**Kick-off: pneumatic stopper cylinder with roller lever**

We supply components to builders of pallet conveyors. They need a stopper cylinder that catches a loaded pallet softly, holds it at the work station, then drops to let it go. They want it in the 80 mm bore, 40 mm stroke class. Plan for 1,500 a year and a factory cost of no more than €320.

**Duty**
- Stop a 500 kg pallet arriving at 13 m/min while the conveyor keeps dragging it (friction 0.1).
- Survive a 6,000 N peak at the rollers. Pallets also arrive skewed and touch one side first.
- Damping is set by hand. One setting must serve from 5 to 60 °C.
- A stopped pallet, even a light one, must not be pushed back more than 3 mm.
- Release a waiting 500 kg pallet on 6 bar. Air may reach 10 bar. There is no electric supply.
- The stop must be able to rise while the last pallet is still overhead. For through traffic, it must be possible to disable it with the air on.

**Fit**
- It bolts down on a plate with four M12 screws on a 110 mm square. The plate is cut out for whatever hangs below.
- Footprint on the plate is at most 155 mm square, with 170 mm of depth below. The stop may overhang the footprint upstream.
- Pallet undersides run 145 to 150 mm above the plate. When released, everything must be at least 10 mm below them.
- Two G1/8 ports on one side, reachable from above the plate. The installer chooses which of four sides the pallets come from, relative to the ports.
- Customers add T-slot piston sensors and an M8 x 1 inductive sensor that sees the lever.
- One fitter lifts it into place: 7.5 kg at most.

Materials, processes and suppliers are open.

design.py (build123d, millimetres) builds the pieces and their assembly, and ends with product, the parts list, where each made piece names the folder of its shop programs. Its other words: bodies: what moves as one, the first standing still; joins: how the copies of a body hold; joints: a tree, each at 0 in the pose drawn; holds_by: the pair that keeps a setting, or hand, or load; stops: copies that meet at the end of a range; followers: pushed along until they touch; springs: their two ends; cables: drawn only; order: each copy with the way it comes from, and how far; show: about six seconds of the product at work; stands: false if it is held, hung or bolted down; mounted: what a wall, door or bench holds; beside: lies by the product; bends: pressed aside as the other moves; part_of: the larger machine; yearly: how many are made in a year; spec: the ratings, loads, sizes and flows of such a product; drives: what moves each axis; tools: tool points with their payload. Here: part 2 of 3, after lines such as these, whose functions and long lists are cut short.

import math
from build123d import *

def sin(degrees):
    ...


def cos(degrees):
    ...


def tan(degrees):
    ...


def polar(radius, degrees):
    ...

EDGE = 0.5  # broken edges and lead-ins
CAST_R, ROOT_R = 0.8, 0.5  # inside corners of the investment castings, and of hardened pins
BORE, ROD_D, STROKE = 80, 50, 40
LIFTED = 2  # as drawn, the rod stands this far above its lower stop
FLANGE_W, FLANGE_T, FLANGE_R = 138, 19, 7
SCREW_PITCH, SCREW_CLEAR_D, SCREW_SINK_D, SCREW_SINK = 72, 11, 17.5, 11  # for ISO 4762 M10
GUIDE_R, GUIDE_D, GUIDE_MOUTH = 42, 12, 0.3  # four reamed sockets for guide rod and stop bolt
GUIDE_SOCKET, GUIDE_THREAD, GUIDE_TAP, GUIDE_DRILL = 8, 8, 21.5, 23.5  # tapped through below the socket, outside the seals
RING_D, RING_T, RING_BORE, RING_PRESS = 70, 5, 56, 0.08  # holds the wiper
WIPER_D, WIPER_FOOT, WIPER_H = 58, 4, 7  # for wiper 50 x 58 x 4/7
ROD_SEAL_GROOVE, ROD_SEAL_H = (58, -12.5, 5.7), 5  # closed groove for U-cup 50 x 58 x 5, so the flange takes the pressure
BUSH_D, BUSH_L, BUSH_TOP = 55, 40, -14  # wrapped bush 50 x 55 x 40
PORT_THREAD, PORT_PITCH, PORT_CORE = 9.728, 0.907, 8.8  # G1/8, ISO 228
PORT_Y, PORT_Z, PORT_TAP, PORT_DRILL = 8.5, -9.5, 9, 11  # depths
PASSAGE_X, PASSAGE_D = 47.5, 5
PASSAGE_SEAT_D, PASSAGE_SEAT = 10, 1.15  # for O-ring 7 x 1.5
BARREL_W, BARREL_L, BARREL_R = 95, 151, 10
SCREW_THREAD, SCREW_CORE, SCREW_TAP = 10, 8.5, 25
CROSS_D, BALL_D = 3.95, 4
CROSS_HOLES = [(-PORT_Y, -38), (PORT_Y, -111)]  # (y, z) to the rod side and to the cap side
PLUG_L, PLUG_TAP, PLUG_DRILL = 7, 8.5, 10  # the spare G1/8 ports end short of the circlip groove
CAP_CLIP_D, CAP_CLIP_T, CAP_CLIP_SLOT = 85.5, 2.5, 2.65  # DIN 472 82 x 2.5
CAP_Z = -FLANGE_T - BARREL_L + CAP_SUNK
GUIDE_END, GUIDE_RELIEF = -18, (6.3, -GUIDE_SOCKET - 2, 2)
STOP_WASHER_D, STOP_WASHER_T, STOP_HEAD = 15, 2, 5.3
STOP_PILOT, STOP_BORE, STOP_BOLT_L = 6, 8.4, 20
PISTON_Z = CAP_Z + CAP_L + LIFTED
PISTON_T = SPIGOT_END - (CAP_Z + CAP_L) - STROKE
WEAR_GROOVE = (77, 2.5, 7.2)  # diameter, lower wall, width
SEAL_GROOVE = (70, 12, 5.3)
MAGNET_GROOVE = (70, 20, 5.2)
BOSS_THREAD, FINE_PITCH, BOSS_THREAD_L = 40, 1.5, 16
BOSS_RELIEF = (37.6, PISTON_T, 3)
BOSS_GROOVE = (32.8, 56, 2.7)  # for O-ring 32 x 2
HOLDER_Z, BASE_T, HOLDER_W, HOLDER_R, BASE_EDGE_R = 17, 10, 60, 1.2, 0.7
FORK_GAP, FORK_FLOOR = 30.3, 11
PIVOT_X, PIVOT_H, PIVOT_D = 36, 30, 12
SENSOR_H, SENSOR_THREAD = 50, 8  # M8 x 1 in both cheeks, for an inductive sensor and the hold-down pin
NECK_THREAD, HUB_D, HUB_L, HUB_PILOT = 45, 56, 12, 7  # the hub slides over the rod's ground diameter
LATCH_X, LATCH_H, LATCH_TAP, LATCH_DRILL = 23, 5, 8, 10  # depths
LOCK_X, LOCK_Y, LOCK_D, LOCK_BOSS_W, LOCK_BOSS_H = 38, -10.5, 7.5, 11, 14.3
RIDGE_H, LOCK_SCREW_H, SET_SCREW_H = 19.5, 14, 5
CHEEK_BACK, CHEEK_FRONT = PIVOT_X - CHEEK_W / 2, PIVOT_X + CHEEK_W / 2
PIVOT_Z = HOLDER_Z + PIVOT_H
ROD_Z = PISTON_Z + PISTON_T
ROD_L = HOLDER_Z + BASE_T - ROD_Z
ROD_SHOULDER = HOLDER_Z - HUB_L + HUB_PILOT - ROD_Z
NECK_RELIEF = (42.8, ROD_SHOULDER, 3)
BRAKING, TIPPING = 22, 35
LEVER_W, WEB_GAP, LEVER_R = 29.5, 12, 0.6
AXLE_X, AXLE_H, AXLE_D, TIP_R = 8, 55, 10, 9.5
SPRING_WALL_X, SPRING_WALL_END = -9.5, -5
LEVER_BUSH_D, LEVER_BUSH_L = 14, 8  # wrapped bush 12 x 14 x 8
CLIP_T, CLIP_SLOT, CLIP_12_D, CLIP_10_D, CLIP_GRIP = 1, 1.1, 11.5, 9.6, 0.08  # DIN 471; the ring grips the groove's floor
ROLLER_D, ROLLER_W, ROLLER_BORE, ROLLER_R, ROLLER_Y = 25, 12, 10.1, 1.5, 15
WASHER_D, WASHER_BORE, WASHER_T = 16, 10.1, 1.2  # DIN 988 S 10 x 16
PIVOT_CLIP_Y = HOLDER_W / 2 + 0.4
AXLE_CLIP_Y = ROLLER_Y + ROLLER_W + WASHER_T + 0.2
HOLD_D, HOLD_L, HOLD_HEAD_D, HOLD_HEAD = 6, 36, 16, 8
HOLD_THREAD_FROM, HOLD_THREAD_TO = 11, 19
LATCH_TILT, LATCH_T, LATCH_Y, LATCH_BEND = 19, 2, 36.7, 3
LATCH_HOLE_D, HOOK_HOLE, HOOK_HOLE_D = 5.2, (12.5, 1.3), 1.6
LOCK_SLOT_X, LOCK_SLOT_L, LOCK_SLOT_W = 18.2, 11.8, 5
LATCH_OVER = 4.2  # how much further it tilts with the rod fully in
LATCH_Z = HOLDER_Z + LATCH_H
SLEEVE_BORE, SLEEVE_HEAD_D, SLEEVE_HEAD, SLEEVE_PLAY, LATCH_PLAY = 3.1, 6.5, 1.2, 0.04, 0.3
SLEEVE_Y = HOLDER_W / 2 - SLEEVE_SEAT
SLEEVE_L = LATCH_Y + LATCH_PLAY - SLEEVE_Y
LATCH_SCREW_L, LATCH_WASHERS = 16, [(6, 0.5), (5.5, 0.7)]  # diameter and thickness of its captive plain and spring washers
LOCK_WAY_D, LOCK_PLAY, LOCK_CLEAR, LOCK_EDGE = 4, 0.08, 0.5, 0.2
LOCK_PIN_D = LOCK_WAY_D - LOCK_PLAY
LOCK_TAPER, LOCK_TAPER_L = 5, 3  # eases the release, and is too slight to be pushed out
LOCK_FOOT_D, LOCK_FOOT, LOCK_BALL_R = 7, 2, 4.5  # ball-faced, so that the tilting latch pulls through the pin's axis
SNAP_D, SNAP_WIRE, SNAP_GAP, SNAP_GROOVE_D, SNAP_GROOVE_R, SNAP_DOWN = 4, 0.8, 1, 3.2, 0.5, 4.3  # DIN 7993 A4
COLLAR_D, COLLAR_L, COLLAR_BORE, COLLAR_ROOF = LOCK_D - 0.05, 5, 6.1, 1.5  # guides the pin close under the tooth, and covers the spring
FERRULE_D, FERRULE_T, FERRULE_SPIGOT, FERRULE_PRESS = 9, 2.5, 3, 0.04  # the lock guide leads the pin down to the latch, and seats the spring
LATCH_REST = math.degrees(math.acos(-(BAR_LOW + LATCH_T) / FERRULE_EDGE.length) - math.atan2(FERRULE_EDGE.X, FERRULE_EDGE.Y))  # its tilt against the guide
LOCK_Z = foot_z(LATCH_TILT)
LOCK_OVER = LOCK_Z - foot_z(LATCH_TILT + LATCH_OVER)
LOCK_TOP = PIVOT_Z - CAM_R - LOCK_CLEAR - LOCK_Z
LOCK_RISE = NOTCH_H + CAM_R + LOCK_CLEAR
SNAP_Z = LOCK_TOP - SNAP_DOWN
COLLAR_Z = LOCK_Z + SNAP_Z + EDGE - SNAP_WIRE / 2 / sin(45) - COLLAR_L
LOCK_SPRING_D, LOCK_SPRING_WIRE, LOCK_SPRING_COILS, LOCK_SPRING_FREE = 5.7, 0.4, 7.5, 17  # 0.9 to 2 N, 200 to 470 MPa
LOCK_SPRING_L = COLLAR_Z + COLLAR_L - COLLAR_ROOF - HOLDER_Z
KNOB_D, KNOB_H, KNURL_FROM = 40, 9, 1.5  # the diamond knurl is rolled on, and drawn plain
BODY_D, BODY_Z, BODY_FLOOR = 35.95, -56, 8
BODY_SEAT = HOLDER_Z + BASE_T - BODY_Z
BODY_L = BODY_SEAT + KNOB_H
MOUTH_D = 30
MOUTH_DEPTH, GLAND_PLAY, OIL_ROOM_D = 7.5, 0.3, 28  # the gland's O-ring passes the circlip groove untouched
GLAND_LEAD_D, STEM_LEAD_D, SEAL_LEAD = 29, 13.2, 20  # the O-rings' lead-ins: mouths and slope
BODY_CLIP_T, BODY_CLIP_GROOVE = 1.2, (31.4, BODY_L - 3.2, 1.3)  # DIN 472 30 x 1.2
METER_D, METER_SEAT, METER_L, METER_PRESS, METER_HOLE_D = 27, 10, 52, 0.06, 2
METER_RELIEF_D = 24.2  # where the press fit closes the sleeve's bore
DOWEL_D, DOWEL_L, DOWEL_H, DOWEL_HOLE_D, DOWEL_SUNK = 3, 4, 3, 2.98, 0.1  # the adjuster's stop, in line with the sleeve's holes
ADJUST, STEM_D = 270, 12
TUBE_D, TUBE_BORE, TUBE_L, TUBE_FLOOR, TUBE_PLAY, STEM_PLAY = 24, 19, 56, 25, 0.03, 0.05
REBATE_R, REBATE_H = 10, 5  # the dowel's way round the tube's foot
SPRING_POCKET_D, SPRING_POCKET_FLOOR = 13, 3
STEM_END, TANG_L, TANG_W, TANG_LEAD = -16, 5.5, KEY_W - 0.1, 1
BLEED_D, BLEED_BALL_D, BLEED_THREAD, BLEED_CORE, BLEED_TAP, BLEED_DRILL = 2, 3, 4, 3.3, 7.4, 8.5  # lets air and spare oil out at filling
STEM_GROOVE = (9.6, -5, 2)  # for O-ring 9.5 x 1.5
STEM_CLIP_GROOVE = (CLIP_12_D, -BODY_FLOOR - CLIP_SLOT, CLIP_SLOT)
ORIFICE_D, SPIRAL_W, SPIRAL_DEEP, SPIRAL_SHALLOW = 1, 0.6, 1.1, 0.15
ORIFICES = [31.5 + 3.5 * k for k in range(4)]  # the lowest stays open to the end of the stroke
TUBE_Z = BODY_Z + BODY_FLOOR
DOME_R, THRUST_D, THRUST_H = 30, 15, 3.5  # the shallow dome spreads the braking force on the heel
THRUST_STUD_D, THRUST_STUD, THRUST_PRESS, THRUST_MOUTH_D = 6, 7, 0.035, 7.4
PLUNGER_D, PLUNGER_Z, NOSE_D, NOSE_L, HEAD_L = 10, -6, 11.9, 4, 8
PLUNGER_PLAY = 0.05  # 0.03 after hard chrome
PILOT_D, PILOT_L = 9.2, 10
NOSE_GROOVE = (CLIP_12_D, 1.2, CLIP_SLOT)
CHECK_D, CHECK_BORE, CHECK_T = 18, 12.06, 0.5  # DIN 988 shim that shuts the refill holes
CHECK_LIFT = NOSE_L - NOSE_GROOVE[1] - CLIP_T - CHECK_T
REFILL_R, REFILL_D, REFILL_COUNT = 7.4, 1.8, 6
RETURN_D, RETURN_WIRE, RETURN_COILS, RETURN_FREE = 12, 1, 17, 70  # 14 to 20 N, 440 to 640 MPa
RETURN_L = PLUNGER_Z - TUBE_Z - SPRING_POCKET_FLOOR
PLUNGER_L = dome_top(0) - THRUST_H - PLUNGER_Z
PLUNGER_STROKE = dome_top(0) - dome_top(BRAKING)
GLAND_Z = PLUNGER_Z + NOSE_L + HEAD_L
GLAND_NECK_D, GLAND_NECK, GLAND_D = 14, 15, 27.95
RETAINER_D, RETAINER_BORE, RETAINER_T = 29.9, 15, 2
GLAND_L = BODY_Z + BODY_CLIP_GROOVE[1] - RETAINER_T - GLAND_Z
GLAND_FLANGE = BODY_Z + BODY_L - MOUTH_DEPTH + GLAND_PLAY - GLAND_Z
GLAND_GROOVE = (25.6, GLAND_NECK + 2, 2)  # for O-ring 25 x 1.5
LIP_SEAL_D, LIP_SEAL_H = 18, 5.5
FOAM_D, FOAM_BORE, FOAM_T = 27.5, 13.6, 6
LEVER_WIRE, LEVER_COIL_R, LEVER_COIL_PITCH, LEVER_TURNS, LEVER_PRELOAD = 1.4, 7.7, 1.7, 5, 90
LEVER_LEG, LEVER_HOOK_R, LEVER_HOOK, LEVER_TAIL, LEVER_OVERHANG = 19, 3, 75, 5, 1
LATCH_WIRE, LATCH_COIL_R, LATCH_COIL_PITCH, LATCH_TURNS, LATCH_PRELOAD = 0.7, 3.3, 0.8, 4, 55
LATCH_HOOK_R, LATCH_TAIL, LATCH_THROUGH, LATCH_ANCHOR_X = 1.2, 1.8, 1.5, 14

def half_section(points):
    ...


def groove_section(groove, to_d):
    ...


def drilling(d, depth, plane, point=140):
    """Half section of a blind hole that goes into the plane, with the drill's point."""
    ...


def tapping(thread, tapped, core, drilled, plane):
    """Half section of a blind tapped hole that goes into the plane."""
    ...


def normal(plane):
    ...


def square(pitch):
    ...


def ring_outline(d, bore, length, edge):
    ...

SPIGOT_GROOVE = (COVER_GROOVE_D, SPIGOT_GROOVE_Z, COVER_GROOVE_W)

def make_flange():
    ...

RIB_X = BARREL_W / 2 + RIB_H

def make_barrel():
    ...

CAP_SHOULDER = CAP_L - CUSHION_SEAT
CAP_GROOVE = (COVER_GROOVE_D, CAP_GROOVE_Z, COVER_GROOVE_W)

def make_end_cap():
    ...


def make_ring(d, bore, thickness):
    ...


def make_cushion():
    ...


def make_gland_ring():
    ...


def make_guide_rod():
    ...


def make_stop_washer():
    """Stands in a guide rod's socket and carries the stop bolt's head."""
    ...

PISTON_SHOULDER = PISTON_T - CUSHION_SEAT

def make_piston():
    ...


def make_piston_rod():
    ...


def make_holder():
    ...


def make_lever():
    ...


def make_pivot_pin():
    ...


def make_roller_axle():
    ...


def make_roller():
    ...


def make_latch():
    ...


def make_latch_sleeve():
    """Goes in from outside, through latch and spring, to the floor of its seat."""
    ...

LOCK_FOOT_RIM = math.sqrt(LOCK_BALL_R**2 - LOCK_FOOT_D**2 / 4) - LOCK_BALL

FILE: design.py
LOCK_TIP_D = LOCK_PIN_D - 2 * (LOCK_TAPER_L - LOCK_EDGE) * tan(LOCK_TAPER)
LOCK_NOSE = [(LOCK_TIP_D - 2 * LOCK_EDGE, LOCK_TOP), (LOCK_TIP_D, LOCK_TOP - LOCK_EDGE), (LOCK_PIN_D, LOCK_TOP - LOCK_TAPER_L)]


def make_lock_pin():
    with BuildPart() as pin:
        with BuildSketch(Plane.XZ):
            with BuildLine():
                rim, crown = (LOCK_FOOT_D / 2, LOCK_FOOT_RIM), (LOCK_SLOT_W / 2, 0)
                Polyline(rim, (LOCK_FOOT_D / 2, -LOCK_FOOT), (0, -LOCK_FOOT), (0, LOCK_TOP), *[(d / 2, z) for d, z in LOCK_NOSE], (LOCK_PIN_D / 2, 0), crown)
                RadiusArc(crown, rim, LOCK_BALL_R)
            make_face()
        revolve(axis=Axis.Z)
        fillet(pin.edges().filter_by(GeomType.CIRCLE).filter_by_position(Axis.Z, -0.01, 0.01).sort_by(SortBy.RADIUS)[0], ROOT_R)
        with Locations((0, 0, SNAP_Z)):
            Torus(SNAP_GROOVE_D / 2 + SNAP_GROOVE_R, SNAP_GROOVE_R, mode=Mode.SUBTRACT)
    return pin.part


HOLD_OUTSIDE = [(HOLD_HEAD_D - 2 * EDGE, 0), (HOLD_HEAD_D, EDGE), (HOLD_HEAD_D, HOLD_HEAD - EDGE), (HOLD_HEAD_D - 2 * EDGE, HOLD_HEAD),
                (HOLD_D, HOLD_HEAD), (HOLD_D, HOLD_THREAD_FROM - 1), (SENSOR_THREAD, HOLD_THREAD_FROM), (SENSOR_THREAD, HOLD_THREAD_TO - 1),
                (HOLD_D, HOLD_THREAD_TO), (HOLD_D, HOLD_L - 1), (HOLD_D - 2, HOLD_L)]


def make_hold_down_pin():
    """Its head is knurled for the fingers, and drawn plain."""
    with BuildPart() as pin:
        revolve(half_section([(0, 0), *HOLD_OUTSIDE, (0, HOLD_L)]), Axis.Z)
    return pin.part


def make_lock_collar():
    with BuildPart() as collar:
        Cylinder(COLLAR_D / 2, COLLAR_L, align=(Align.CENTER, Align.CENTER, Align.MIN))
        chamfer(collar.edges().filter_by(GeomType.CIRCLE), LOCK_EDGE)
        with Locations((0, 0, COLLAR_L)):
            CounterSinkHole(LOCK_WAY_D / 2, LOCK_WAY_D / 2 + EDGE, COLLAR_L, 90)
        Cylinder(COLLAR_BORE / 2, COLLAR_L - COLLAR_ROOF, align=(Align.CENTER, Align.CENTER, Align.MIN), mode=Mode.SUBTRACT)
    return collar.part


FERRULE_FIT_D = LOCK_D + FERRULE_PRESS
FERRULE_OUTSIDE = [(FERRULE_FIT_D - 2 * LOCK_EDGE, FERRULE_SPIGOT), (FERRULE_FIT_D, FERRULE_SPIGOT - EDGE), (FERRULE_FIT_D, 0), (FERRULE_D, 0), (FERRULE_D, -FERRULE_T)]


def make_lock_guide():
    with BuildPart() as guide:
        revolve(half_section([(0, FERRULE_SPIGOT), *FERRULE_OUTSIDE, (0, -FERRULE_T)]), Axis.Z)
        with Locations((0, 0, FERRULE_SPIGOT)):
            CounterBoreHole(LOCK_WAY_D / 2, COLLAR_BORE / 2, FERRULE_SPIGOT)
    return guide.part


def make_lock_spring():
    return make_ring(LOCK_SPRING_D, LOCK_SPRING_D - 2 * LOCK_SPRING_WIRE, LOCK_SPRING_L)


# Torsion springs: left-handed coils about z, which start on +x


def leg_to(point, coil_r, clear=0):
    """Bearing and length of the leg that leaves a coil anticlockwise and passes the point by clear."""
    point = Vector(point)
    off = coil_r + clear
    return math.degrees(math.atan2(point.Y, point.X) + math.asin(off / point.length)), math.sqrt(point.length**2 - off**2)


def coil_path(coil_r, pitch, wrap, first_leg, last_leg):
    with BuildLine() as path:
        coil = Helix(pitch, pitch * wrap / 360, coil_r, lefthand=True)
        Line(coil @ 0 + Vector(0, first_leg), coil @ 0)
        Line(coil @ 1, coil @ 1 + Vector(polar(last_leg, -90 - wrap)))
    return path.wire()


def hook(start, heading, toward, radius, angle, tail):
    toward = (toward - heading * toward.dot(heading)).normalized()
    way = heading * cos(angle) + toward * sin(angle)
    end = start + heading * radius * sin(angle) + toward * radius * (1 - cos(angle))
    return [Edge.make_tangent_arc(start, heading, end), Edge.make_line(end, end + way * tail)]


LEVER_LOW_BEARING, LEVER_LOW_LEG = leg_to((CHEEK_FRONT - PIVOT_X, FORK_FLOOR - PIVOT_H), LEVER_COIL_R, LEVER_WIRE / 2)
LEVER_HIGH_BEARING = 90 - BRAKING + math.degrees(math.asin((-SPRING_WALL_X - LEVER_WIRE / 2 - LEVER_COIL_R) / LEVER_LEG))
LEVER_WRAP = 360 * LEVER_TURNS + (LEVER_LOW_BEARING - LEVER_HIGH_BEARING - 180) % 360


def lever_spring_path():
    legs = coil_path(LEVER_COIL_R, LEVER_COIL_PITCH, LEVER_WRAP, LEVER_LEG, LEVER_LOW_LEG + LEVER_OVERHANG)
    end, way = legs @ 1, legs % 1
    return Wire([*legs.edges(), *hook(end, way, Vector(0, 0, 1).cross(way), LEVER_HOOK_R, LEVER_HOOK, LEVER_TAIL)])


def make_wire(path, wire):
    with BuildPart() as spring:
        with BuildSketch(Plane(path @ 0, z_dir=path % 0)):
            Circle(wire / 2)
        sweep(path=path)
    return spring.part


def make_lever_spring():
    return make_wire(lever_spring_path(), LEVER_WIRE)


HOOK_SEAT = Vector(HOOK_HOLE) + (0, (HOOK_HOLE_D - LATCH_WIRE) / 2)
HOOK_AT = HOOK_SEAT.rotate(Axis.Z, -LATCH_TILT)
ANCHOR_BEARING, ANCHOR_LEG = leg_to((LATCH_ANCHOR_X - LATCH_X, -LATCH_H - LATCH_WIRE / 2), LATCH_COIL_R)
HOOK_BEARING, HOOK_LEG = leg_to(HOOK_AT, -LATCH_COIL_R)
LATCH_WRAP = 360 * LATCH_TURNS + (ANCHOR_BEARING + 180 - HOOK_BEARING) % 360


def latch_spring_path():
    legs = coil_path(LATCH_COIL_R, LATCH_COIL_PITCH, LATCH_WRAP, ANCHOR_LEG - LATCH_HOOK_R, HOOK_LEG - LATCH_HOOK_R)
    first = hook(legs @ 0, -(legs % 0), Vector(0, 0, -1), LATCH_HOOK_R, 90, LATCH_TAIL)
    through = hook(legs @ 1, legs % 1, Vector(0, 0, 1), LATCH_HOOK_R, 90, LATCH_THROUGH)
    over = hook(through[1] @ 1, through[1] % 1, Vector(0, 0, 1).cross(legs % 1), LATCH_HOOK_R, 90, LATCH_TAIL)
    return Wire([*first, *legs.edges(), *through, *over])


def make_latch_spring():
    return make_wire(latch_spring_path(), LATCH_WIRE)


# Absorber

BODY_OUTSIDE = [(BODY_D - 2, 0), (BODY_D, 1), (BODY_D, BODY_SEAT), (KNOB_D - 1, BODY_SEAT), (KNOB_D - 1, BODY_SEAT + KNURL_FROM - EDGE),
                (KNOB_D, BODY_SEAT + KNURL_FROM), (KNOB_D, BODY_L - EDGE), (KNOB_D - 2 * EDGE, BODY_L)]
BODY_INSIDE = [(MOUTH_D + 0.6, BODY_L), (MOUTH_D, BODY_L - 0.8), (MOUTH_D, BODY_L - MOUTH_DEPTH), (GLAND_LEAD_D, BODY_L - MOUTH_DEPTH),
               (OIL_ROOM_D, BODY_L - MOUTH_DEPTH - (GLAND_LEAD_D - OIL_ROOM_D) / 2 / tan(SEAL_LEAD)),
               (OIL_ROOM_D, BODY_FLOOR + METER_SEAT + 2), (METER_D, BODY_FLOOR + METER_SEAT), (METER_D, BODY_FLOOR)]
STEM_LEAD = [(STEM_LEAD_D, BODY_FLOOR), (STEM_D, BODY_FLOOR - (STEM_LEAD_D - STEM_D) / 2 / tan(SEAL_LEAD))]


def make_absorber_body():
    with BuildPart() as body:
        revolve(half_section([(STEM_D, 0), *BODY_OUTSIDE, *BODY_INSIDE, *STEM_LEAD]), Axis.Z)
        revolve(groove_section(BODY_CLIP_GROOVE, OIL_ROOM_D), Axis.Z, mode=Mode.SUBTRACT)
    return body.part


METER_RELIEF = [(METER_RELIEF_D, 0), (METER_RELIEF_D, METER_SEAT + 2), (TUBE_D - 0.4, METER_SEAT + 3)]


def make_metering_sleeve():
    with BuildPart() as sleeve:
        revolve(half_section(ring_outline(METER_D + METER_PRESS, TUBE_D, METER_L, 0.3)), Axis.Z)
        revolve(half_section([(0, 0), *METER_RELIEF, (0, METER_RELIEF[-1][1])]), Axis.Z, mode=Mode.SUBTRACT)
        with BuildSketch(Plane.YZ):
            with Locations([(0, z) for z in ORIFICES]):
                Circle(METER_HOLE_D / 2)
            with Locations((0, DOWEL_H)):
                Circle(DOWEL_HOLE_D / 2)
        extrude(amount=METER_D, mode=Mode.SUBTRACT)
    return sleeve.part


TUBE_FIT_D, STEM_FIT_D = TUBE_D - TUBE_PLAY, STEM_D - STEM_PLAY
TUBE_OUTSIDE = [(STEM_FIT_D - 2 * EDGE, STEM_END), (STEM_FIT_D, STEM_END + EDGE), (STEM_FIT_D, 0), (TUBE_FIT_D - 2 * EDGE, 0),
                (TUBE_FIT_D, EDGE), (TUBE_FIT_D, TUBE_L - EDGE), (TUBE_FIT_D - 2 * EDGE, TUBE_L)]
TUBE_INSIDE = [(TUBE_BORE + 2 * EDGE, TUBE_L), (TUBE_BORE, TUBE_L - EDGE), (TUBE_BORE, TUBE_FLOOR)]
SPIRAL = [polar(TUBE_D / 2 - SPIRAL_DEEP + (SPIRAL_DEEP - SPIRAL_SHALLOW) * k / 6, ADJUST * k / 6) for k in range(7)]
SPIRAL_CUTTER_D = 20
BLEED_BALL_Z = STEM_END + BLEED_DRILL + (BLEED_CORE - BLEED_D) / 2 * cos(70) / sin(70) - math.sqrt(BLEED_BALL_D**2 - BLEED_D**2) / 2


def spiral_groove():
    """A metering groove: deepest at its orifice, it runs out over the adjuster's range."""
    with BuildSketch() as groove:
        with BuildLine():
            for k in (0, 2, 4):
                ThreePointArc(*SPIRAL[k:k + 3])
            rim = [polar(TUBE_D / 2 + 1, ADJUST * k / 2) for k in range(3)]
            ThreePointArc(*rim)
            Line(SPIRAL[0], rim[0])
            Line(SPIRAL[-1], rim[-1])
        make_face()
        with Locations([Vector(p) + Vector(p).normalized() * SPIRAL_CUTTER_D / 2 for p in (SPIRAL[0], SPIRAL[-1])]):
            Circle(SPIRAL_CUTTER_D / 2)
    return groove.sketch


def dowel_rebate():
    """The dowel's way; its flanks meet the two end walls flat."""
    with BuildSketch() as rebate:
        with BuildLine(mode=Mode.PRIVATE) as arc:
            CenterArc((0, 0), REBATE_R, 0, ADJUST)
        SlotArc(arc.edges()[0], DOWEL_D)
        with BuildLine(mode=Mode.PRIVATE) as rim:
            CenterArc((0, 0), TUBE_D / 2, 0, ADJUST)
        SlotArc(rim.edges()[0], DOWEL_D)
        with PolarLocations(REBATE_R, 2, 0, ADJUST, endpoint=True):
            Rectangle(TUBE_D / 2 - REBATE_R, DOWEL_D, align=(Align.MIN, Align.CENTER))
    return rebate.sketch


def make_pressure_tube():
    with BuildPart() as tube:
        revolve(Rot(0, 0, 180) * half_section([(0, STEM_END), *TUBE_OUTSIDE, *TUBE_INSIDE, (0, TUBE_FLOOR)]), Axis.Z)
        with Locations((0, 0, TUBE_FLOOR)):
            Hole(SPRING_POCKET_D / 2, TUBE_FLOOR - SPRING_POCKET_FLOOR)
        face = Plane((0, 0, STEM_END), z_dir=(0, 0, -1))
        revolve(tapping(BLEED_THREAD, BLEED_TAP, BLEED_CORE, BLEED_DRILL, face), normal(face), mode=Mode.SUBTRACT)
        Hole(BLEED_D / 2)
        for groove in (STEM_GROOVE, STEM_CLIP_GROOVE):
            revolve(groove_section(groove, STEM_D), Axis.Z, mode=Mode.SUBTRACT)
        with BuildSketch(Plane.YZ):
            Polygon((TANG_W / 2 - TANG_LEAD, STEM_END), (STEM_D, STEM_END), (STEM_D, STEM_END + TANG_L), (TANG_W / 2, STEM_END + TANG_L),
                    (TANG_W / 2, STEM_END + TANG_LEAD), align=None)
            mirror(about=Plane.YZ)
        extrude(amount=STEM_D, both=True, mode=Mode.SUBTRACT)
        extrude(dowel_rebate(), REBATE_H, dir=(0, 0, 1), mode=Mode.SUBTRACT)
        for z in ORIFICES:
            extrude(Pos(0, 0, z) * spiral_groove(), SPIRAL_W / 2, both=True, mode=Mode.SUBTRACT)
        with BuildSketch(Plane.YZ):
            with Locations([(0, z) for z in ORIFICES]):
                Circle(ORIFICE_D / 2)
        extrude(amount=TUBE_D, mode=Mode.SUBTRACT)
    return tube.part


PLUNGER_FIT_D, HEAD_D = PLUNGER_D - PLUNGER_PLAY, TUBE_BORE - PLUNGER_PLAY
PLUNGER_NOSE = [(PILOT_D - 2 * EDGE, -PILOT_L), (PILOT_D, EDGE - PILOT_L), (PILOT_D, 0), (NOSE_D, 0), (NOSE_D, NOSE_L),
                (HEAD_D - 0.6, NOSE_L), (HEAD_D, NOSE_L + 0.3)]
PLUNGER_SHANK = [(PLUNGER_FIT_D - 0.8, PLUNGER_L), (PLUNGER_FIT_D, PLUNGER_L - 1), (PLUNGER_FIT_D, NOSE_L + HEAD_L),
                 (HEAD_D - 0.6, NOSE_L + HEAD_L), (HEAD_D, NOSE_L + HEAD_L - 0.3)]


def make_plunger():
    with BuildPart() as plunger:
        revolve(half_section([(0, -PILOT_L), *PLUNGER_NOSE, *PLUNGER_SHANK[::-1], (0, PLUNGER_L)]), Axis.Z)
        revolve(groove_section(NOSE_GROOVE, CHECK_BORE), Axis.Z, mode=Mode.SUBTRACT)
        face = Plane((0, 0, PLUNGER_L))
        revolve(drilling(THRUST_STUD_D, THRUST_STUD + 2, face, 118), normal(face), mode=Mode.SUBTRACT)
        with Locations(face):
            CounterSinkHole(THRUST_STUD_D / 2, THRUST_MOUTH_D / 2, THRUST_STUD, 90)
        with Locations((0, 0, NOSE_L + HEAD_L)):
            with PolarLocations(REFILL_R, REFILL_COUNT):
                Hole(REFILL_D / 2, HEAD_L)
    return plunger.part


DOME_RIM = THRUST_H - DOME_R + math.sqrt(DOME_R**2 - THRUST_D**2 / 4)
THRUST_STUD_FIT = THRUST_STUD_D + THRUST_PRESS
THRUST_OUTSIDE = [(THRUST_STUD_FIT - 0.6, -THRUST_STUD), (THRUST_STUD_FIT, 0.8 - THRUST_STUD), (THRUST_STUD_FIT, 0), (THRUST_D, 0), (THRUST_D, DOME_RIM)]


def make_thrust_bolt():
    with BuildPart() as bolt:
        with BuildSketch(Plane.XZ):
            with BuildLine():
                Polyline((0, THRUST_H), (0, -THRUST_STUD), *[(d / 2, z) for d, z in THRUST_OUTSIDE])
                RadiusArc((0, THRUST_H), (THRUST_D / 2, DOME_RIM), DOME_R)
            make_face()
        revolve(axis=Axis.Z)
        fillet(bolt.edges().filter_by(GeomType.CIRCLE).filter_by_position(Axis.Z, -0.01, 0.01).sort_by(SortBy.RADIUS)[0], ROOT_R)
    return bolt.part


GLAND_OUTSIDE = [(GLAND_NECK_D - 2 * EDGE, 0), (GLAND_NECK_D, EDGE), (GLAND_NECK_D, GLAND_NECK), (GLAND_D - 0.4, GLAND_NECK),
                 (GLAND_D, GLAND_NECK + 0.4), (GLAND_D, GLAND_FLANGE), (RETAINER_D - 0.4, GLAND_FLANGE), (RETAINER_D, GLAND_FLANGE + 0.2),
                 (RETAINER_D, GLAND_L - 0.3), (RETAINER_D - 0.6, GLAND_L)]
GLAND_INSIDE = [(LIP_SEAL_D + 0.6, GLAND_L), (LIP_SEAL_D, GLAND_L - 0.8), (LIP_SEAL_D, GLAND_L - LIP_SEAL_H), (PLUNGER_D, GLAND_L - LIP_SEAL_H)]


def make_absorber_gland():
    with BuildPart() as gland:
        revolve(half_section([(PLUNGER_D, EDGE), (PLUNGER_D + 2 * EDGE, 0), *GLAND_OUTSIDE, *GLAND_INSIDE]), Axis.Z)
        revolve(groove_section(GLAND_GROOVE, MOUTH_D), Axis.Z, mode=Mode.SUBTRACT)
    return gland.part


def make_seal_retainer():
    with BuildPart() as retainer:
        revolve(half_section(ring_outline(RETAINER_D, RETAINER_BORE, RETAINER_T, 0.3)), Axis.Z)
    return retainer.part


def make_accumulator():
    return make_ring(FOAM_D, FOAM_BORE, FOAM_T)


def make_return_spring():
    return make_ring(RETURN_D, RETURN_D - 2 * RETURN_WIRE, RETURN_L)


# Bought parts


def make_socket_screw(d, length, head_d, key):
    with BuildPart() as screw:
        revolve(half_section([(0, -length), (d - 1.2, -length), (d, 0.6 - length), (d, 0), (head_d, 0), (head_d, d - 1), (head_d - 1.8, d), (0, d)]), Axis.Z)
        with BuildSketch(Plane.XY.offset(d)):
            RegularPolygon(key / 2, 6, major_radius=False)
        extrude(amount=-0.55 * d, mode=Mode.SUBTRACT)
    return screw.part


def make_hex_bolt(d, length, flats, head):
    with BuildPart() as bolt:
        with BuildSketch():
            RegularPolygon(flats / 2, 6, major_radius=False)
        extrude(amount=head)
        revolve(half_section([(0, 0), (flats + 3, 0), (flats + 3, head - 1), (flats - 0.4, head), (0, head)]), Axis.Z, mode=Mode.INTERSECT)
        revolve(half_section([(0, -length), (d - 1.2, -length), (d, 0.6 - length), (d, 0), (0, 0)]), Axis.Z)
    return bolt.part


def make_pan_screw(d, length, head_d, head, washers):
    """With captive washers, the lowest of which stands on z = 0."""
    top = 0
    with BuildPart() as screw:
        for across, thickness in (*washers, (head_d, head)):
            with BuildSketch(Plane.XY.offset(top)):
                Circle(across / 2)
            extrude(amount=thickness)
            top += thickness
        fillet(screw.edges().group_by(Axis.Z)[-1], 0.55 * head)
        Cylinder(d / 2, length + head - top, align=(Align.CENTER, Align.CENTER, Align.MAX))
        with Locations((0, 0, top)):
            Box(d, 0.7, head, mode=Mode.SUBTRACT)
            Box(0.7, d, head, mode=Mode.SUBTRACT)
    return screw.part


def make_set_screw(d, length, key):
    with BuildPart() as screw:
        revolve(half_section([(0, -length), (0.76 * d, -length), (d, 0.12 * d - length), (d, 0), (0, 0)]), Axis.Z)
        with BuildSketch():
            RegularPolygon(key / 2, 6, major_radius=False)
        extrude(amount=-0.39 * length, mode=Mode.SUBTRACT)
    return screw.part


TIPPED_D, TIPPED_L, TIPPED_PITCH, TIPPED_KEY, TIPPED_SOCKET = 5, 6, 0.8, 2.5, 2
TIPPED_TIP, TIPPED_OUT, TIPPED_IN = 2.4, 1.2, 1.1


def make_tipped_screw():
    up = (Align.CENTER, Align.CENTER, Align.MIN)
    with BuildPart() as screw:
        with Locations((0, 0, TIPPED_OUT)):
            Cylinder(TIPPED_D / 2, TIPPED_L - TIPPED_OUT, align=up)
        chamfer(screw.edges().filter_by(GeomType.CIRCLE), 0.6 * TIPPED_PITCH)
        with Locations((0, 0, TIPPED_OUT)):
            Cylinder(TIPPED_TIP / 2, TIPPED_IN, align=up, mode=Mode.SUBTRACT)
        with BuildSketch(Plane.XY.offset(TIPPED_L)):
            RegularPolygon(TIPPED_KEY / 2, 6, major_radius=False)
        extrude(amount=-TIPPED_SOCKET, mode=Mode.SUBTRACT)
    return screw.part


def make_tipped_tip():
    with BuildPart() as tip:
        Cylinder(TIPPED_TIP / 2, TIPPED_OUT + TIPPED_IN, align=(Align.CENTER, Align.CENTER, Align.MIN))
        chamfer(tip.edges().sort_by(Axis.Z)[0], 0.08 * TIPPED_TIP)
    return tip.part


def make_port_plug():
    with BuildPart() as plug:
        Cylinder(PORT_THREAD / 2, PLUG_L, align=(Align.CENTER, Align.CENTER, Align.MAX))
        chamfer(plug.edges().filter_by(GeomType.CIRCLE), EDGE)
        with BuildSketch():
            RegularPolygon(2.5, 6, major_radius=False)
        extrude(amount=-PLUG_L / 2, mode=Mode.SUBTRACT)
    return plug.part


def make_split_ring(d, bore, length, gap):
    """A wrapped bush, a wear ring or a magnet ring; its joint is at -y."""
    with BuildPart() as ring:
        revolve(half_section(ring_outline(d, bore, length, min(d - bore, length) / 10)), Axis.Z)
        with Locations((0, -d / 2, 0)):
            Box(gap, d, 3 * length, mode=Mode.SUBTRACT)
    return ring.part


def make_shaft_circlip(groove_d, hole, gap):
    inner, lug, width = (groove_d - CLIP_GRIP) / 2, 3.3, 1.8
    across = gap / 2 + hole
    with BuildPart() as clip:
        with BuildSketch() as flat:
            with Locations((0, 0.2 * width)):
                Circle(inner + 0.8 * width)
            with Locations((-across, -0.6 * inner), (across, -0.6 * inner)):
                Rectangle(2 * hole, inner + lug, align=(Align.CENTER, Align.MAX))
            Circle(inner + lug, mode=Mode.INTERSECT)
            Circle(inner, mode=Mode.SUBTRACT)
            Rectangle(gap, inner + 2 * lug, align=(Align.CENTER, Align.MAX), mode=Mode.SUBTRACT)
            fillet(flat.vertices(), 0.15 * width)
            down = math.sqrt((inner + lug - hole) ** 2 - across**2)
            with Locations((-across, -down), (across, -down)):
                Circle(hole / 2, mode=Mode.SUBTRACT)
        extrude(amount=CLIP_T)
    return clip.part


def make_bore_circlip(groove_d, thickness, lug, width, hole, gap):
    outer = groove_d / 2
    reach, across = outer - lug + hole, gap / 2 + hole
    turn = math.degrees(math.asin(across / reach))
    with BuildPart() as clip:
        with BuildSketch() as flat:
            Circle(outer + width)
            with Locations((0, -0.2 * width)):
                Circle(outer - 0.8 * width, mode=Mode.SUBTRACT)
            with Locations(Rot(0, 0, turn)):
                with Locations((-gap / 4, -outer)):
                    Rectangle(2 * hole + gap / 2, 2 * lug)
            mirror(about=Plane.YZ)
            Circle(outer, mode=Mode.INTERSECT)
            Rectangle(gap, 2 * outer, align=(Align.CENTER, Align.MAX), mode=Mode.SUBTRACT)
            fillet(flat.vertices(), 0.2 * width)
            with Locations([(side * across, -reach * cos(turn)) for side in (-1, 1)]):
                Circle(hole / 2, mode=Mode.SUBTRACT)
        extrude(amount=thickness)
    return clip.part


def make_snap_ring():
    gap = math.degrees(2 * math.asin(SNAP_GAP / SNAP_D))
    with BuildPart() as ring:
        Torus(SNAP_D / 2, SNAP_WIRE / 2, major_angle=360 - gap, rotation=(0, 0, gap / 2))
    return ring.part


def make_dowel():
    with BuildPart() as dowel:
        Cylinder(DOWEL_D / 2, DOWEL_L, align=(Align.CENTER, Align.CENTER, Align.MIN))
        chamfer(dowel.edges().filter_by(GeomType.CIRCLE), 0.1 * DOWEL_D)
    return dowel.part


def make_ball(d):
    with BuildPart() as ball:
        Sphere(d / 2)
    return ball.part


def make_o_ring(bore, cord):
    with BuildPart() as ring:
        Torus((bore + cord) / 2, cord / 2)
    return ring.part


def make_lip_seal(rod, d, height, collar_d, collar, lip):
    """A U-cup below z = 0, with a wiper that rises through its cover; the lips are drawn free, and bear only lightly on the rod."""
    mid = (rod + d) / 2
    with BuildPart() as seal:
        revolve(half_section([(mid, -0.5 * height), (mid - 2, -height), (rod + 0.6, -height), (rod - 0.3, -0.8 * height), (rod + 0.3, -0.3 * height),
                              (rod + 0.3, collar - 0.5), (rod - 0.1, collar + lip), (rod + 1.2, collar + lip), (collar_d, collar - 0.2), (collar_d, 0),
                              (d - 0.2, 0), (d - 0.2, -0.3 * height), (d + 0.8, -0.8 * height), (d - 0.6, -height), (mid + 2, -height)]), Axis.Z)
    return seal.part


def make_u_cup(rod, d, height):
    """Open toward -z, with its back on z = 0; the lips are drawn free."""
    mid = (rod + d) / 2
    with BuildPart() as seal:
        revolve(half_section([(mid, -0.5 * height), (mid - 1.6, -height), (rod + 0.6, -height), (rod - 0.8, -0.8 * height), (rod + 0.3, -0.3 * height), (rod + 0.3, 0),
                              (d - 0.2, 0), (d - 0.2, -0.3 * height), (d + 0.8, -0.8 * height), (d - 0.6, -height), (mid + 1.6, -height)]), Axis.Z)
    return seal.part


def make_wiper():
    with BuildPart() as wiper:
        revolve(half_section([(ROD_D + 1.5, 0), (WIPER_D, 0), (WIPER_D, WIPER_FOOT), (RING_BORE - 0.2, WIPER_FOOT), (RING_BORE - 0.2, RING_T),
                              (ROD_D + 1.2, WIPER_H), (ROD_D - 0.6, WIPER_H), (ROD_D + 1.5, WIPER_FOOT)]), Axis.Z)
    return wiper.part


def make_piston_seal():
    root = SEAL_GROOVE[0] - 0.6
    with BuildPart() as seal:
        revolve(half_section([(root, 1), (root + 2, 0), (root + 4, 0), (root + 5, 1), (BORE - 4, 1), (BORE - 3, 0), (BORE - 1, 0), (BORE + 0.8, 1.5),
                              (BORE + 0.8, 3.5), (BORE - 1, 5), (BORE - 3, 5), (BORE - 4, 4), (root + 5, 4), (root + 4, 5), (root + 2, 5), (root, 4)]), Axis.Z)
    return seal.part


# Places

UNIT = Location((0, 0, FLANGE_W / 2), (0, -90, 0))
LEVER = UNIT * Pos(PIVOT_X, 0, PIVOT_Z) * Rot(0, BRAKING, 0)
AXLE = LEVER * Pos(AXLE_X, 0, AXLE_H)
PIVOT = UNIT * Pos(PIVOT_X, 0, PIVOT_Z)
LATCH = UNIT * Pos(LATCH_X, 0, LATCH_Z) * Rot(0, LATCH_TILT, 0)
LEVER_SPRING = PIVOT * Rot(-90, 0, 0) * Rot(0, 0, -LEVER_HIGH_BEARING - 90) * Pos(0, 0, -LEVER_COIL_PITCH * LEVER_WRAP / 720)
LATCH_SPRING = UNIT * Pos(LATCH_X, -HOLDER_W / 2 - 0.6, LATCH_Z) * Rot(90, 0, 0) * Rot(0, 0, ANCHOR_BEARING - 90)
SET_SCREW = UNIT * Pos(0, NECK_THREAD / 2, HOLDER_Z + SET_SCREW_H) * Rot(-90, 0, 0)
SPARE = Pos(70, 80, 0)  # the hold-down pin stands on its head beside the unit
SIDES = (-1, 1)


def at(x=0, y=0, z=0):
    return UNIT * Pos(x, y, z)


def outward(centre, side, y):
    """On that side of a cross axis, y from the middle, with z pointing outward."""
    return centre * Pos(0, side * y, 0) * Rot(-90 * side, 0, 0)


def in_groove(z, groove):
    return at(z=z + groove[1] + groove[2] / 2)


def point(place):
    return [round(v, 3) for v in place.position]


if __name__ == "__main__":
    body_screw, port_plug, ball = make_socket_screw(SCREW_THREAD, 30, 16, 8), make_port_plug(), make_ball(BALL_D)
    cushion, roller, sleeve, accumulator = make_cushion(), make_roller(), make_latch_sleeve(), make_accumulator()
    cover_ring, passage_ring = make_o_ring(75, 2.5), make_o_ring(7, 1.5)
    clip_12, clip_10 = make_shaft_circlip(CLIP_12_D, 1.7, 3.3), make_shaft_circlip(CLIP_10_D, 1.5, 2.4)
    lever_bush, roller_washer = make_split_ring(LEVER_BUSH_D, PIVOT_D, LEVER_BUSH_L, 0.2), make_ring(WASHER_D, WASHER_BORE, WASHER_T)
    latch_screw = make_pan_screw(3, LATCH_SCREW_L, 5.5, 2, LATCH_WASHERS)
    assembly = Compound(children=[
        UNIT * make_flange(),  # Flange-1
        at(z=-FLANGE_T) * make_barrel(),  # Barrel-1
        *[at(x, y, -SCREW_SINK) * body_screw for x, y in square(SCREW_PITCH)],  # Body screw

        at(z=CAP_Z) * make_end_cap(),  # End cap-1
        at(z=CAP_Z - CAP_CLIP_T) * Rot(0, 0, -90) * make_bore_circlip(CAP_CLIP_D, CAP_CLIP_T, 8.5, 7, 3, 10),  # Cap circlip-1
        in_groove(CAP_Z, CAP_GROOVE) * cover_ring,  # Cover O-ring-1
        in_groove(0, SPIGOT_GROOVE) * cover_ring,  # Cover O-ring-2
        *[at(PASSAGE_X, side * PORT_Y, PASSAGE_SEAT / 2 - FLANGE_T) * passage_ring for side in SIDES],  # Passage O-ring
        *[at(PASSAGE_X, side * PORT_Y, -FLANGE_T - BARREL_L) * Rot(180, 0, 0) * port_plug for side in SIDES],  # Port plug
        *[at(RIB_X - BALL_D / 2, y, z - FLANGE_T) * ball for y, z in CROSS_HOLES],  # Sealing ball
        at(z=CAP_Z + CAP_SHOULDER) * cushion,  # Cushion-1
        at(z=BUSH_TOP - BUSH_L) * make_split_ring(BUSH_D, ROD_D, BUSH_L, 0.5),  # Rod bush-1
        at(z=ROD_SEAL_GROOVE[1] + ROD_SEAL_GROOVE[2]) * make_u_cup(ROD_D, ROD_SEAL_GROOVE[0], ROD_SEAL_H),  # Rod seal-1
        at(z=-RING_T) * make_wiper(),  # Wiper-1
        at(z=-RING_T) * make_gland_ring(),  # Gland ring-1
        at(-GUIDE_R) * make_guide_rod(),  # Guide rod-1
        at(0, -GUIDE_R) * make_stop_washer(),  # Stop washer-1
        at(0, -GUIDE_R, STOP_WASHER_T) * Rot(0, 0, 30) * make_hex_bolt(GUIDE_THREAD, STOP_BOLT_L, 13, STOP_HEAD),  # Stop bolt-1
        at(z=PISTON_Z) * make_piston(),  # Piston-1
        at(z=PISTON_Z + WEAR_GROOVE[1] + 0.1) * make_split_ring(BORE - 0.06, WEAR_GROOVE[0], 7, 2),  # Wear ring-1
        at(z=PISTON_Z + SEAL_GROOVE[1] + 0.15) * make_piston_seal(),  # Piston seal-1
        at(z=PISTON_Z + MAGNET_GROOVE[1] + 0.1) * make_split_ring(78, MAGNET_GROOVE[0], 5, 1),  # Magnet ring-1
        at(z=PISTON_Z + PISTON_SHOULDER) * cushion,  # Cushion-2
        in_groove(PISTON_Z, BOSS_GROOVE) * make_o_ring(32, 2),  # Piston O-ring-1
        at(z=ROD_Z) * make_piston_rod(),  # Piston rod-1
        at(z=HOLDER_Z) * make_holder(),  # Holder-1
        SET_SCREW * make_tipped_screw(),  # Holder set screw-1
        SET_SCREW * make_tipped_tip(),  # Set screw tip-1
        at(KNOB_D / 2 + 6, 0, HOLDER_Z + LOCK_SCREW_H) * Rot(0, 90, 0) * make_set_screw(4, 6, 2),  # Absorber lock screw-1
        at(z=BODY_Z) * make_absorber_body(),  # Absorber body-1
        at(METER_D / 2 - DOWEL_SUNK, 0, TUBE_Z + DOWEL_H) * Rot(0, -90, 0) * make_dowel(),  # Adjuster dowel-1
        at(z=TUBE_Z) * make_metering_sleeve(),  # Metering sleeve-1
        at(z=TUBE_Z) * make_pressure_tube(),  # Pressure tube-1
        at(z=TUBE_Z + BLEED_BALL_Z) * make_ball(BLEED_BALL_D),  # Bleed ball-1
        at(z=TUBE_Z + BLEED_BALL_Z - BLEED_BALL_D / 2 - 6) * Rot(180, 0, 0) * make_set_screw(BLEED_THREAD, 6, 2),  # Bleed screw-1
        in_groove(TUBE_Z, STEM_GROOVE) * make_o_ring(9.5, 1.5),  # Stem O-ring-1
        at(z=BODY_Z - CLIP_T) * clip_12,  # Circlip 12-1
        at(z=PLUNGER_Z - RETURN_L) * make_return_spring(),  # Return spring-1
        at(z=PLUNGER_Z) * make_plunger(),  # Plunger-1
        at(z=PLUNGER_Z + NOSE_GROOVE[1]) * clip_12,  # Circlip 12-2
        at(z=PLUNGER_Z + NOSE_GROOVE[1] + CLIP_T) * make_ring(CHECK_D, CHECK_BORE, CHECK_T),  # Check ring-1
        at(z=PLUNGER_Z + PLUNGER_L) * make_thrust_bolt(),  # Thrust bolt-1
        at(z=GLAND_Z) * make_absorber_gland(),  # Absorber gland-1
        *[at(z=GLAND_Z + GLAND_NECK - k * FOAM_T) * accumulator for k in (1, 2)],  # Accumulator
        in_groove(GLAND_Z, GLAND_GROOVE) * make_o_ring(25, 1.5),  # Gland O-ring-1
        at(z=GLAND_Z + GLAND_L) * make_lip_seal(PLUNGER_D, LIP_SEAL_D, 5, RETAINER_BORE - 0.2, RETAINER_T, 0.5),  # Plunger seal-1
        at(z=GLAND_Z + GLAND_L) * make_seal_retainer(),  # Seal retainer-1
        at(z=BODY_Z + BODY_CLIP_GROOVE[1]) * Rot(0, 0, 120) * make_bore_circlip(BODY_CLIP_GROOVE[0], BODY_CLIP_T, 4.8, 3, 2, 5.5),  # Absorber circlip-1
        LEVER * make_lever(),  # Lever-1
        *[outward(LEVER, side, LEVER_W / 2 - LEVER_BUSH_L - 0.3) * lever_bush for side in SIDES],  # Lever bush
        outward(PIVOT, 1, 0) * make_pivot_pin(),  # Pivot pin-1
        *[outward(PIVOT, side, PIVOT_CLIP_Y) * Rot(0, 0, 40 * side - 10) * clip_12 for side in SIDES],  # Circlip 12
        LEVER_SPRING * make_lever_spring(),  # Lever spring-1
        outward(AXLE, 1, 0) * make_roller_axle(),  # Roller axle-1
        *[outward(AXLE, side, ROLLER_Y) * roller for side in SIDES],  # Roller
        *[outward(AXLE, side, AXLE_CLIP_Y - WASHER_T) * roller_washer for side in SIDES],  # Roller washer
        *[outward(AXLE, side, AXLE_CLIP_Y) * Rot(0, 0, -70) * clip_10 for side in SIDES],  # Circlip 10
        LATCH * make_latch(),  # Latch-1
        *[outward(LATCH, side, SLEEVE_Y) * sleeve for side in SIDES],  # Latch sleeve
        *[outward(LATCH, side, SLEEVE_Y + SLEEVE_L + SLEEVE_HEAD) * latch_screw for side in SIDES],  # Latch screw
        LATCH_SPRING * make_latch_spring(),  # Latch spring-1
        at(LOCK_X, LOCK_Y, HOLDER_Z) * make_lock_guide(),  # Lock guide-1
        at(LOCK_X, LOCK_Y, LOCK_Z) * make_lock_pin(),  # Lock pin-1
        at(LOCK_X, LOCK_Y, HOLDER_Z) * make_lock_spring(),  # Lock spring-1
        at(LOCK_X, LOCK_Y, COLLAR_Z) * make_lock_collar(),  # Lock collar-1
        at(LOCK_X, LOCK_Y, LOCK_Z + SNAP_Z) * make_snap_ring(),  # Lock ring-1
        SPARE * make_hold_down_pin(),  # Hold-down pin-1
    ])


def made(folder, material, finish, **more):
    return {"folder": folder, "material": material, "finish": finish, **more}


def bought(name, material, finish, grams, **more):
    return {"bought": name, "material": material, "finish": finish, "grams": grams, **more}


def thread(male, d, pitch, start, end):
    return {"male": male, "d": d, "pitch": pitch, "from": [0, 0, start], "to": [0, 0, end]}


def put(*copies, way=(0, 0, 1), travel=20):
    """A step of assembly; way is in the unit's frame."""
    return {"put": list(copies), "from": point(Rot(0, -90, 0) * Pos(way)), "travel": travel}


DOWN, FRONT, NEAR, FAR = (0, 0, -1), (1, 0, 0), (0, -1, 0), (0, 1, 0)
ALONG_ROD, ACROSS = [-1, 0, 0], [0, -1, 0]
LEVER_SPRING_ENDS = [point(LEVER_SPRING * Pos(lever_spring_path() @ end)) for end in (0, 1)]

product = {
    "name": "Pallet stopper cylinder 80 x 40 with roller lever",
    "yearly": 1500,
    "pieces": {
        "Flange": made("flange", "aluminium A356", "aluminium"),
        "Barrel": made("barrel", "aluminium 6063-T6", "anodised aluminium"),
        "End cap": made("end_cap", "aluminium 6061-T6", "aluminium"),
        "Gland ring": made("gland_ring", "aluminium 6061-T6", "aluminium"),
        "Cushion": made("cushion", "rubber NBR", "black rubber"),
        "Guide rod": made("guide_rod", "stainless steel 420", "stainless steel", threads=[thread(True, GUIDE_THREAD, 1.25, GUIDE_RELIEF[1], GUIDE_END)]),
        "Stop washer": made("stop_washer", "stainless steel 303", "stainless steel"),
        "Piston": made("piston", "aluminium 6061-T6", "aluminium",
                       threads=[thread(True, BOSS_THREAD, FINE_PITCH, PISTON_T + BOSS_RELIEF[2], PISTON_T + BOSS_THREAD_L)]),
        "Piston rod": made("piston_rod", "stainless steel 420", "stainless steel",
                           threads=[thread(False, BOSS_THREAD, FINE_PITCH, 0, BOSS_THREAD_L), thread(True, NECK_THREAD, FINE_PITCH, ROD_SHOULDER + NECK_RELIEF[2], ROD_L)]),
        "Holder": made("holder", "alloy steel 42CrMo4", "nickel", threads=[thread(False, NECK_THREAD, FINE_PITCH, HUB_PILOT - HUB_L, BASE_T)]),
        "Lever": made("lever", "alloy steel 42CrMo4", "nickel"),
        "Pivot pin": made("pivot_pin", "stainless steel 420", "stainless steel"),
        "Roller axle": made("roller_axle", "stainless steel 420", "stainless steel"),
        "Roller": made("roller", "acetal (POM)", "white plastic"),
        "Lever spring": made("lever_spring", "spring steel", "blackened steel", flexible=True),
        "Latch": made("latch", "steel C45", "nickel"),
        "Latch sleeve": made("latch_sleeve", "stainless steel 303", "stainless steel"),
        "Latch spring": made("latch_spring", "stainless spring steel 301", "stainless steel", flexible=True),
        "Lock pin": made("lock_pin", "stainless steel 420", "stainless steel"),
        "Hold-down pin": made("hold_down_pin", "stainless steel 420", "stainless steel",
                              threads=[thread(True, SENSOR_THREAD, 1, HOLD_THREAD_FROM, HOLD_THREAD_TO)]),
        "Lock collar": made("lock_collar", "brass C360", "brass"),
        "Lock guide": made("lock_guide", "brass C360", "brass"),
        "Absorber body": made("absorber_body", "alloy steel 42CrMo4", "nickel"),
        "Metering sleeve": made("metering_sleeve", "steel C45", "steel"),
        "Pressure tube": made("pressure_tube", "alloy steel 42CrMo4", "steel"),
        "Plunger": made("plunger", "alloy steel 42CrMo4", "chrome"),
        "Thrust bolt": made("thrust_bolt", "stainless steel 420", "stainless steel"),
        "Absorber gland": made("absorber_gland", "phosphor bronze", "bronze"),
        "Seal retainer": made("seal_retainer", "stainless steel 303", "stainless steel"),
        "Accumulator": made("accumulator", "foam", "black foam"),  # closed-cell NBR
        "Return spring": made("return_spring", "spring steel", "steel"),
        "Lock spring": made("lock_spring", "stainless steel 304", "stainless steel"),  # hard-drawn spring wire
        "Body screw": {"bought": "ISO4762 M10x30", "finish": "zinc steel"},
        "Stop bolt": {"bought": "ISO4017 M8x20", "finish": "zinc steel"},
        "Latch screw": bought("cross-recess pan head screw M3 x 16 with captive spring and plain washers, JIS B 1188", "zinc steel", "zinc steel", 1.2,
                              threads=[thread(True, 3, 0.5, 0, sum(t for _, t in LATCH_WASHERS) - LATCH_SCREW_L)]),
        "Holder set screw": bought("set screw with brass tip M5 x 6, socket 2.5", "steel, 45H", "black steel", 0.47,
                                   threads=[thread(True, TIPPED_D, TIPPED_PITCH, TIPPED_OUT, TIPPED_L)]),
        "Set screw tip": bought("set screw with brass tip M5 x 6, socket 2.5", "brass", "brass", 0.088),
        "Absorber lock screw": {"bought": "ISO4026 M4x6"},
        "Lock ring": bought("round wire snap ring DIN 7993 A4, on a shaft 4, wire 0.8", "spring steel", "steel, oiled", 0.05, flexible=True),
        "Adjuster dowel": {"bought": "ISO2338 3x4"},
        "Bleed screw": {"bought": "ISO4026 M4x6"},
        "Bleed ball": {"bought": "BALL 3"},
        "Sealing ball": {"bought": "BALL 4"},
        "Cover O-ring": {"bought": "ORING 75x2.5", "material": "rubber NBR"},
        "Passage O-ring": {"bought": "ORING 7x1.5", "material": "rubber NBR"},
        "Piston O-ring": {"bought": "ORING 32x2", "material": "rubber NBR"},
        "Stem O-ring": {"bought": "ORING 9.5x1.5", "material": "rubber NBR"},
        "Gland O-ring": {"bought": "ORING 25x1.5", "material": "rubber NBR"},
        "Roller washer": bought("support washer DIN 988 S 10 x 16 x 1.2", "stainless steel 304", "stainless steel", 1.2),
        "Check ring": bought("shim ring 12 x 18 x 0.5, steel, DIN 988", "steel strip, cold rolled", "steel", 0.6),
        "Circlip 12": bought("shaft circlip DIN 471 12 x 1, groove 11.5 x 1.1", "stainless spring steel 301", "stainless steel", 0.5, flexible=True),
        "Circlip 10": bought("shaft circlip DIN 471 10 x 1, groove 9.6 x 1.1", "stainless spring steel 301", "stainless steel", 0.4, flexible=True),
        "Cap circlip": bought("bore circlip DIN 472 82 x 2.5, groove 85.5 x 2.65", "spring steel", "blackened spring steel", 25, flexible=True),
        "Absorber circlip": bought("bore circlip DIN 472 30 x 1.2, groove 31.4 x 1.3", "stainless spring steel 301", "stainless steel", 2, flexible=True),
        "Port plug": bought("headless plug G1/8 x 7, parallel thread, hexagon socket 5, precoated with sealant, 16 bar", "mild steel S235", "zinc steel", 3,
                            threads=[thread(True, PORT_THREAD, PORT_PITCH, 0, -PLUG_L)]),
        "Rod bush": bought("wrapped composite bush 50 x 55 x 40", "mild steel strip with sintered bronze and PTFE lining", "tin-plated steel", 124),
        "Lever bush": bought("wrapped composite bush 12 x 14 x 8", "mild steel strip with sintered bronze and PTFE lining", "tin-plated steel", 2.4),
        "Rod seal": bought("U-cup rod seal 50 x 58 x 5, NBR, 16 bar", "rubber NBR", "black rubber", 3.4),
        "Wiper": bought("rod wiper 50 x 58 x 4/7, NBR", "rubber NBR", "black rubber", 4),
        "Plunger seal": bought("low-friction damper rod seal with wiper 10 x 18 x 5, PTFE-coated NBR, drag 5 N at most", "rubber NBR", "black rubber", 1.1),
        "Piston seal": bought("double-acting pneumatic piston seal 80 x 70 x 5, NBR, 16 bar", "rubber NBR", "black rubber", 7),
        "Wear ring": bought("split piston wear ring 80 x 77 x 7, acetal", "acetal (POM)", "white plastic", 3.6, flexible=True),
        "Magnet ring": bought("split rubber-bonded piston magnet ring 78 x 70 x 5", "rubber NBR", "dark brown rubber", 17),
    },
    "bodies": {
        "frame": ["Flange-1"],
        "ram": ["Piston-1", "Wear ring-1", "Piston seal-1", "Magnet ring-1", "Cushion-2", "Piston O-ring-1", "Piston rod-1", "Holder-1",
                "Holder set screw-1", "Set screw tip-1", "Absorber lock screw-1", "Pressure tube-1", "Stem O-ring-1", "Circlip 12-1", "Return spring-1",
                "Bleed ball-1", "Bleed screw-1", "Pivot pin-1", "Circlip 12-3", "Circlip 12-4", "Lever spring-1", "Latch spring-1", "Lock guide-1", "Lock spring-1",
                *[f"Latch {name}-{k}" for name in ("sleeve", "screw") for k in (1, 2)]],
        "adjuster": ["Absorber body-1", "Adjuster dowel-1", "Metering sleeve-1", "Absorber gland-1", "Accumulator-1", "Accumulator-2",
                     "Gland O-ring-1", "Plunger seal-1", "Seal retainer-1", "Absorber circlip-1"],
        "plunger": ["Plunger-1", "Thrust bolt-1", "Circlip 12-2"],
        "check valve": ["Check ring-1"],
        "lever": ["Lever-1", "Lever bush-1", "Lever bush-2", "Roller axle-1", "Roller washer-1", "Roller washer-2", "Circlip 10-1", "Circlip 10-2"],
        "near roller": ["Roller-1"],
        "far roller": ["Roller-2"],
        "latch": ["Latch-1"],
        "lock": ["Lock pin-1", "Lock collar-1", "Lock ring-1"],
    },
    # Guide rod, piston, holder, its set screw and the bleed screw go in with threadlocker, on their pilots too, which is not drawn
    # Both rods, pivot pin, axle, heel, lock pin, tooth, collar and latch sleeves are greased; the grease is not drawn
    "joins": [
        ["Rod bush-1", "Flange-1", "press"], ["Gland ring-1", "Flange-1", "press"],
        ["Sealing ball-1", "Barrel-1", "press"], ["Sealing ball-2", "Barrel-1", "press"],
        ["Cushion-1", "End cap-1", "press"], ["Cushion-2", "Piston-1", "press"],  # stretched over their seats
        ["Cover O-ring-1", "End cap-1", "press"], ["Cover O-ring-2", "Flange-1", "press"],  # stretched into their grooves
        ["Metering sleeve-1", "Absorber body-1", "press"], ["Adjuster dowel-1", "Metering sleeve-1", "press"],
        ["Thrust bolt-1", "Plunger-1", "press"], ["Lock guide-1", "Holder-1", "press"],
        ["Lever bush-1", "Lever-1", "press"], ["Lever bush-2", "Lever-1", "press"],
        ["Circlip 12-2", "Plunger-1", "clamp"],
    ],
    # The hold-down pin comes loose with the unit. Once the lever is tipped by hand, it is screwed through a cheek's free sensor hole into the lever,
    # and holds it at HELD so that pallets pass.
    "joints": [
        {"name": "lift", "type": "slide", "on": "frame", "moves": "ram", "at": point(UNIT), "axis": ALONG_ROD, "range": [-LIFTED, STROKE - LIFTED]},
        {"name": "lever", "type": "hinge", "on": "ram", "moves": "lever", "at": point(PIVOT), "axis": ACROSS, "range": [-TIPPING, BRAKING], "holds_by": "load"},
        {"name": "near roller", "type": "hinge", "on": "lever", "moves": "near roller", "at": point(outward(AXLE, -1, ROLLER_Y + ROLLER_W / 2)), "axis": ACROSS},
        {"name": "far roller", "type": "hinge", "on": "lever", "moves": "far roller", "at": point(outward(AXLE, 1, ROLLER_Y + ROLLER_W / 2)), "axis": ACROSS},
        {"name": "plunger", "type": "slide", "on": "ram", "moves": "plunger", "at": point(at(z=GLAND_Z)), "axis": ALONG_ROD, "range": [-PLUNGER_STROKE, 0]},
        {"name": "check valve", "type": "slide", "on": "plunger", "moves": "check valve", "at": point(at(z=PLUNGER_Z + NOSE_L / 2)), "axis": ALONG_ROD,
         "range": [0, CHECK_LIFT], "holds_by": "load"},
        {"name": "damping", "type": "hinge", "on": "ram", "moves": "adjuster", "at": point(UNIT), "axis": ALONG_ROD, "range": [0, ADJUST],
         "holds_by": ["Absorber lock screw-1", "Absorber body-1"]},
        {"name": "latch", "type": "hinge", "on": "ram", "moves": "latch", "at": point(LATCH), "axis": ACROSS, "range": [-LATCH_OVER, LATCH_TILT - LATCH_REST]},
        {"name": "lock", "type": "slide", "on": "ram", "moves": "lock", "at": point(at(LOCK_X, LOCK_Y, LATCH_Z)), "axis": ALONG_ROD, "range": [-LOCK_OVER, LOCK_RISE]},
    ],
    "stops": [
        {"joint": "lift", "at": -LIFTED, "between": ["Piston-1", "End cap-1"]},
        {"joint": "lift", "at": STROKE - LIFTED, "between": ["Piston-1", "Flange-1"]},
        {"joint": "lever", "at": BRAKING, "between": ["Lever-1", "Absorber body-1"]},
        {"joint": "lever", "at": -TIPPING, "between": ["Lever-1", "Holder-1"]},
        {"joint": "latch", "at": LATCH_TILT - LATCH_REST, "between": ["Latch-1", "Lock guide-1"]},
        {"joint": "check valve", "at": 0, "between": ["Check ring-1", "Circlip 12-2"]},
        {"joint": "check valve", "at": CHECK_LIFT, "between": ["Check ring-1", "Plunger-1"]},
        {"joint": "damping", "at": 0, "between": ["Adjuster dowel-1", "Pressure tube-1"]},
        {"joint": "damping", "at": ADJUST, "between": ["Adjuster dowel-1", "Pressure tube-1"]},
    ],
    "bends": [["Cushion-1", "Piston-1"], ["Cushion-2", "Flange-1"]],
    "followers": [
        {"joint": "plunger", "between": ["Thrust bolt-1", "Lever-1"], "toward": 1},
        {"joint": "latch", "between": ["Latch-1", "Stop bolt-1"], "toward": 1},
        {"joint": "lock", "between": ["Lock pin-1", "Lever-1", "Latch-1"], "toward": 1},
    ],
    "springs": [
        {"copy": "Return spring-1", "from": ["ram", point(at(z=PLUNGER_Z - RETURN_L))], "to": ["plunger", point(at(z=PLUNGER_Z))]},
        {"copy": "Lock spring-1", "from": ["ram", point(at(LOCK_X, LOCK_Y, HOLDER_Z))], "to": ["lock", point(at(LOCK_X, LOCK_Y, COLLAR_Z + COLLAR_L - COLLAR_ROOF))]},
        {"copy": "Lever spring-1", "from": ["lever", LEVER_SPRING_ENDS[0]], "to": ["ram", LEVER_SPRING_ENDS[1]]},
        {"copy": "Latch spring-1", "from": ["ram", point(LATCH_SPRING * Pos(LATCH_COIL_R, ANCHOR_LEG, -LATCH_HOOK_R - LATCH_TAIL))],
         "to": ["latch", point(LATCH * Pos(HOOK_SEAT.X, LATCH_T / 2 - LATCH_Y, HOOK_SEAT.Y))]},
    ],
    # Air, 2 to 10 bar, from a 5/2 valve outside the unit: the far port feeds the cap side and lifts the head, the near port the rod side.
    # There is no electric supply; piston and lever sensors are accessories, for which the slots and the M8 x 1 holes are there.
    "cables": [],
    # At 6 bar the piston pulls with 1838 N and pushes with 3016 N; at 10 bar it pushes with 5027 N.
    # Throttles outside the unit set the speed; 200 mm/s is an estimate.
    "drives": [{"joint": "lift", "by": ["Barrel-1", "Piston-1"], "rated": 1838, "peak": 3016, "speed": 200, "brake": False}],
    "tools": [{"on": "Roller axle-1", "at": point(AXLE), "payload_kg": 500}],  # a pallet that is stopped at 13 m/min, not carried
    "order": [
        put("Barrel-1"),
        put("Sealing ball-1", "Sealing ball-2", way=FRONT),
        put("Port plug-1", "Port plug-2", way=DOWN),
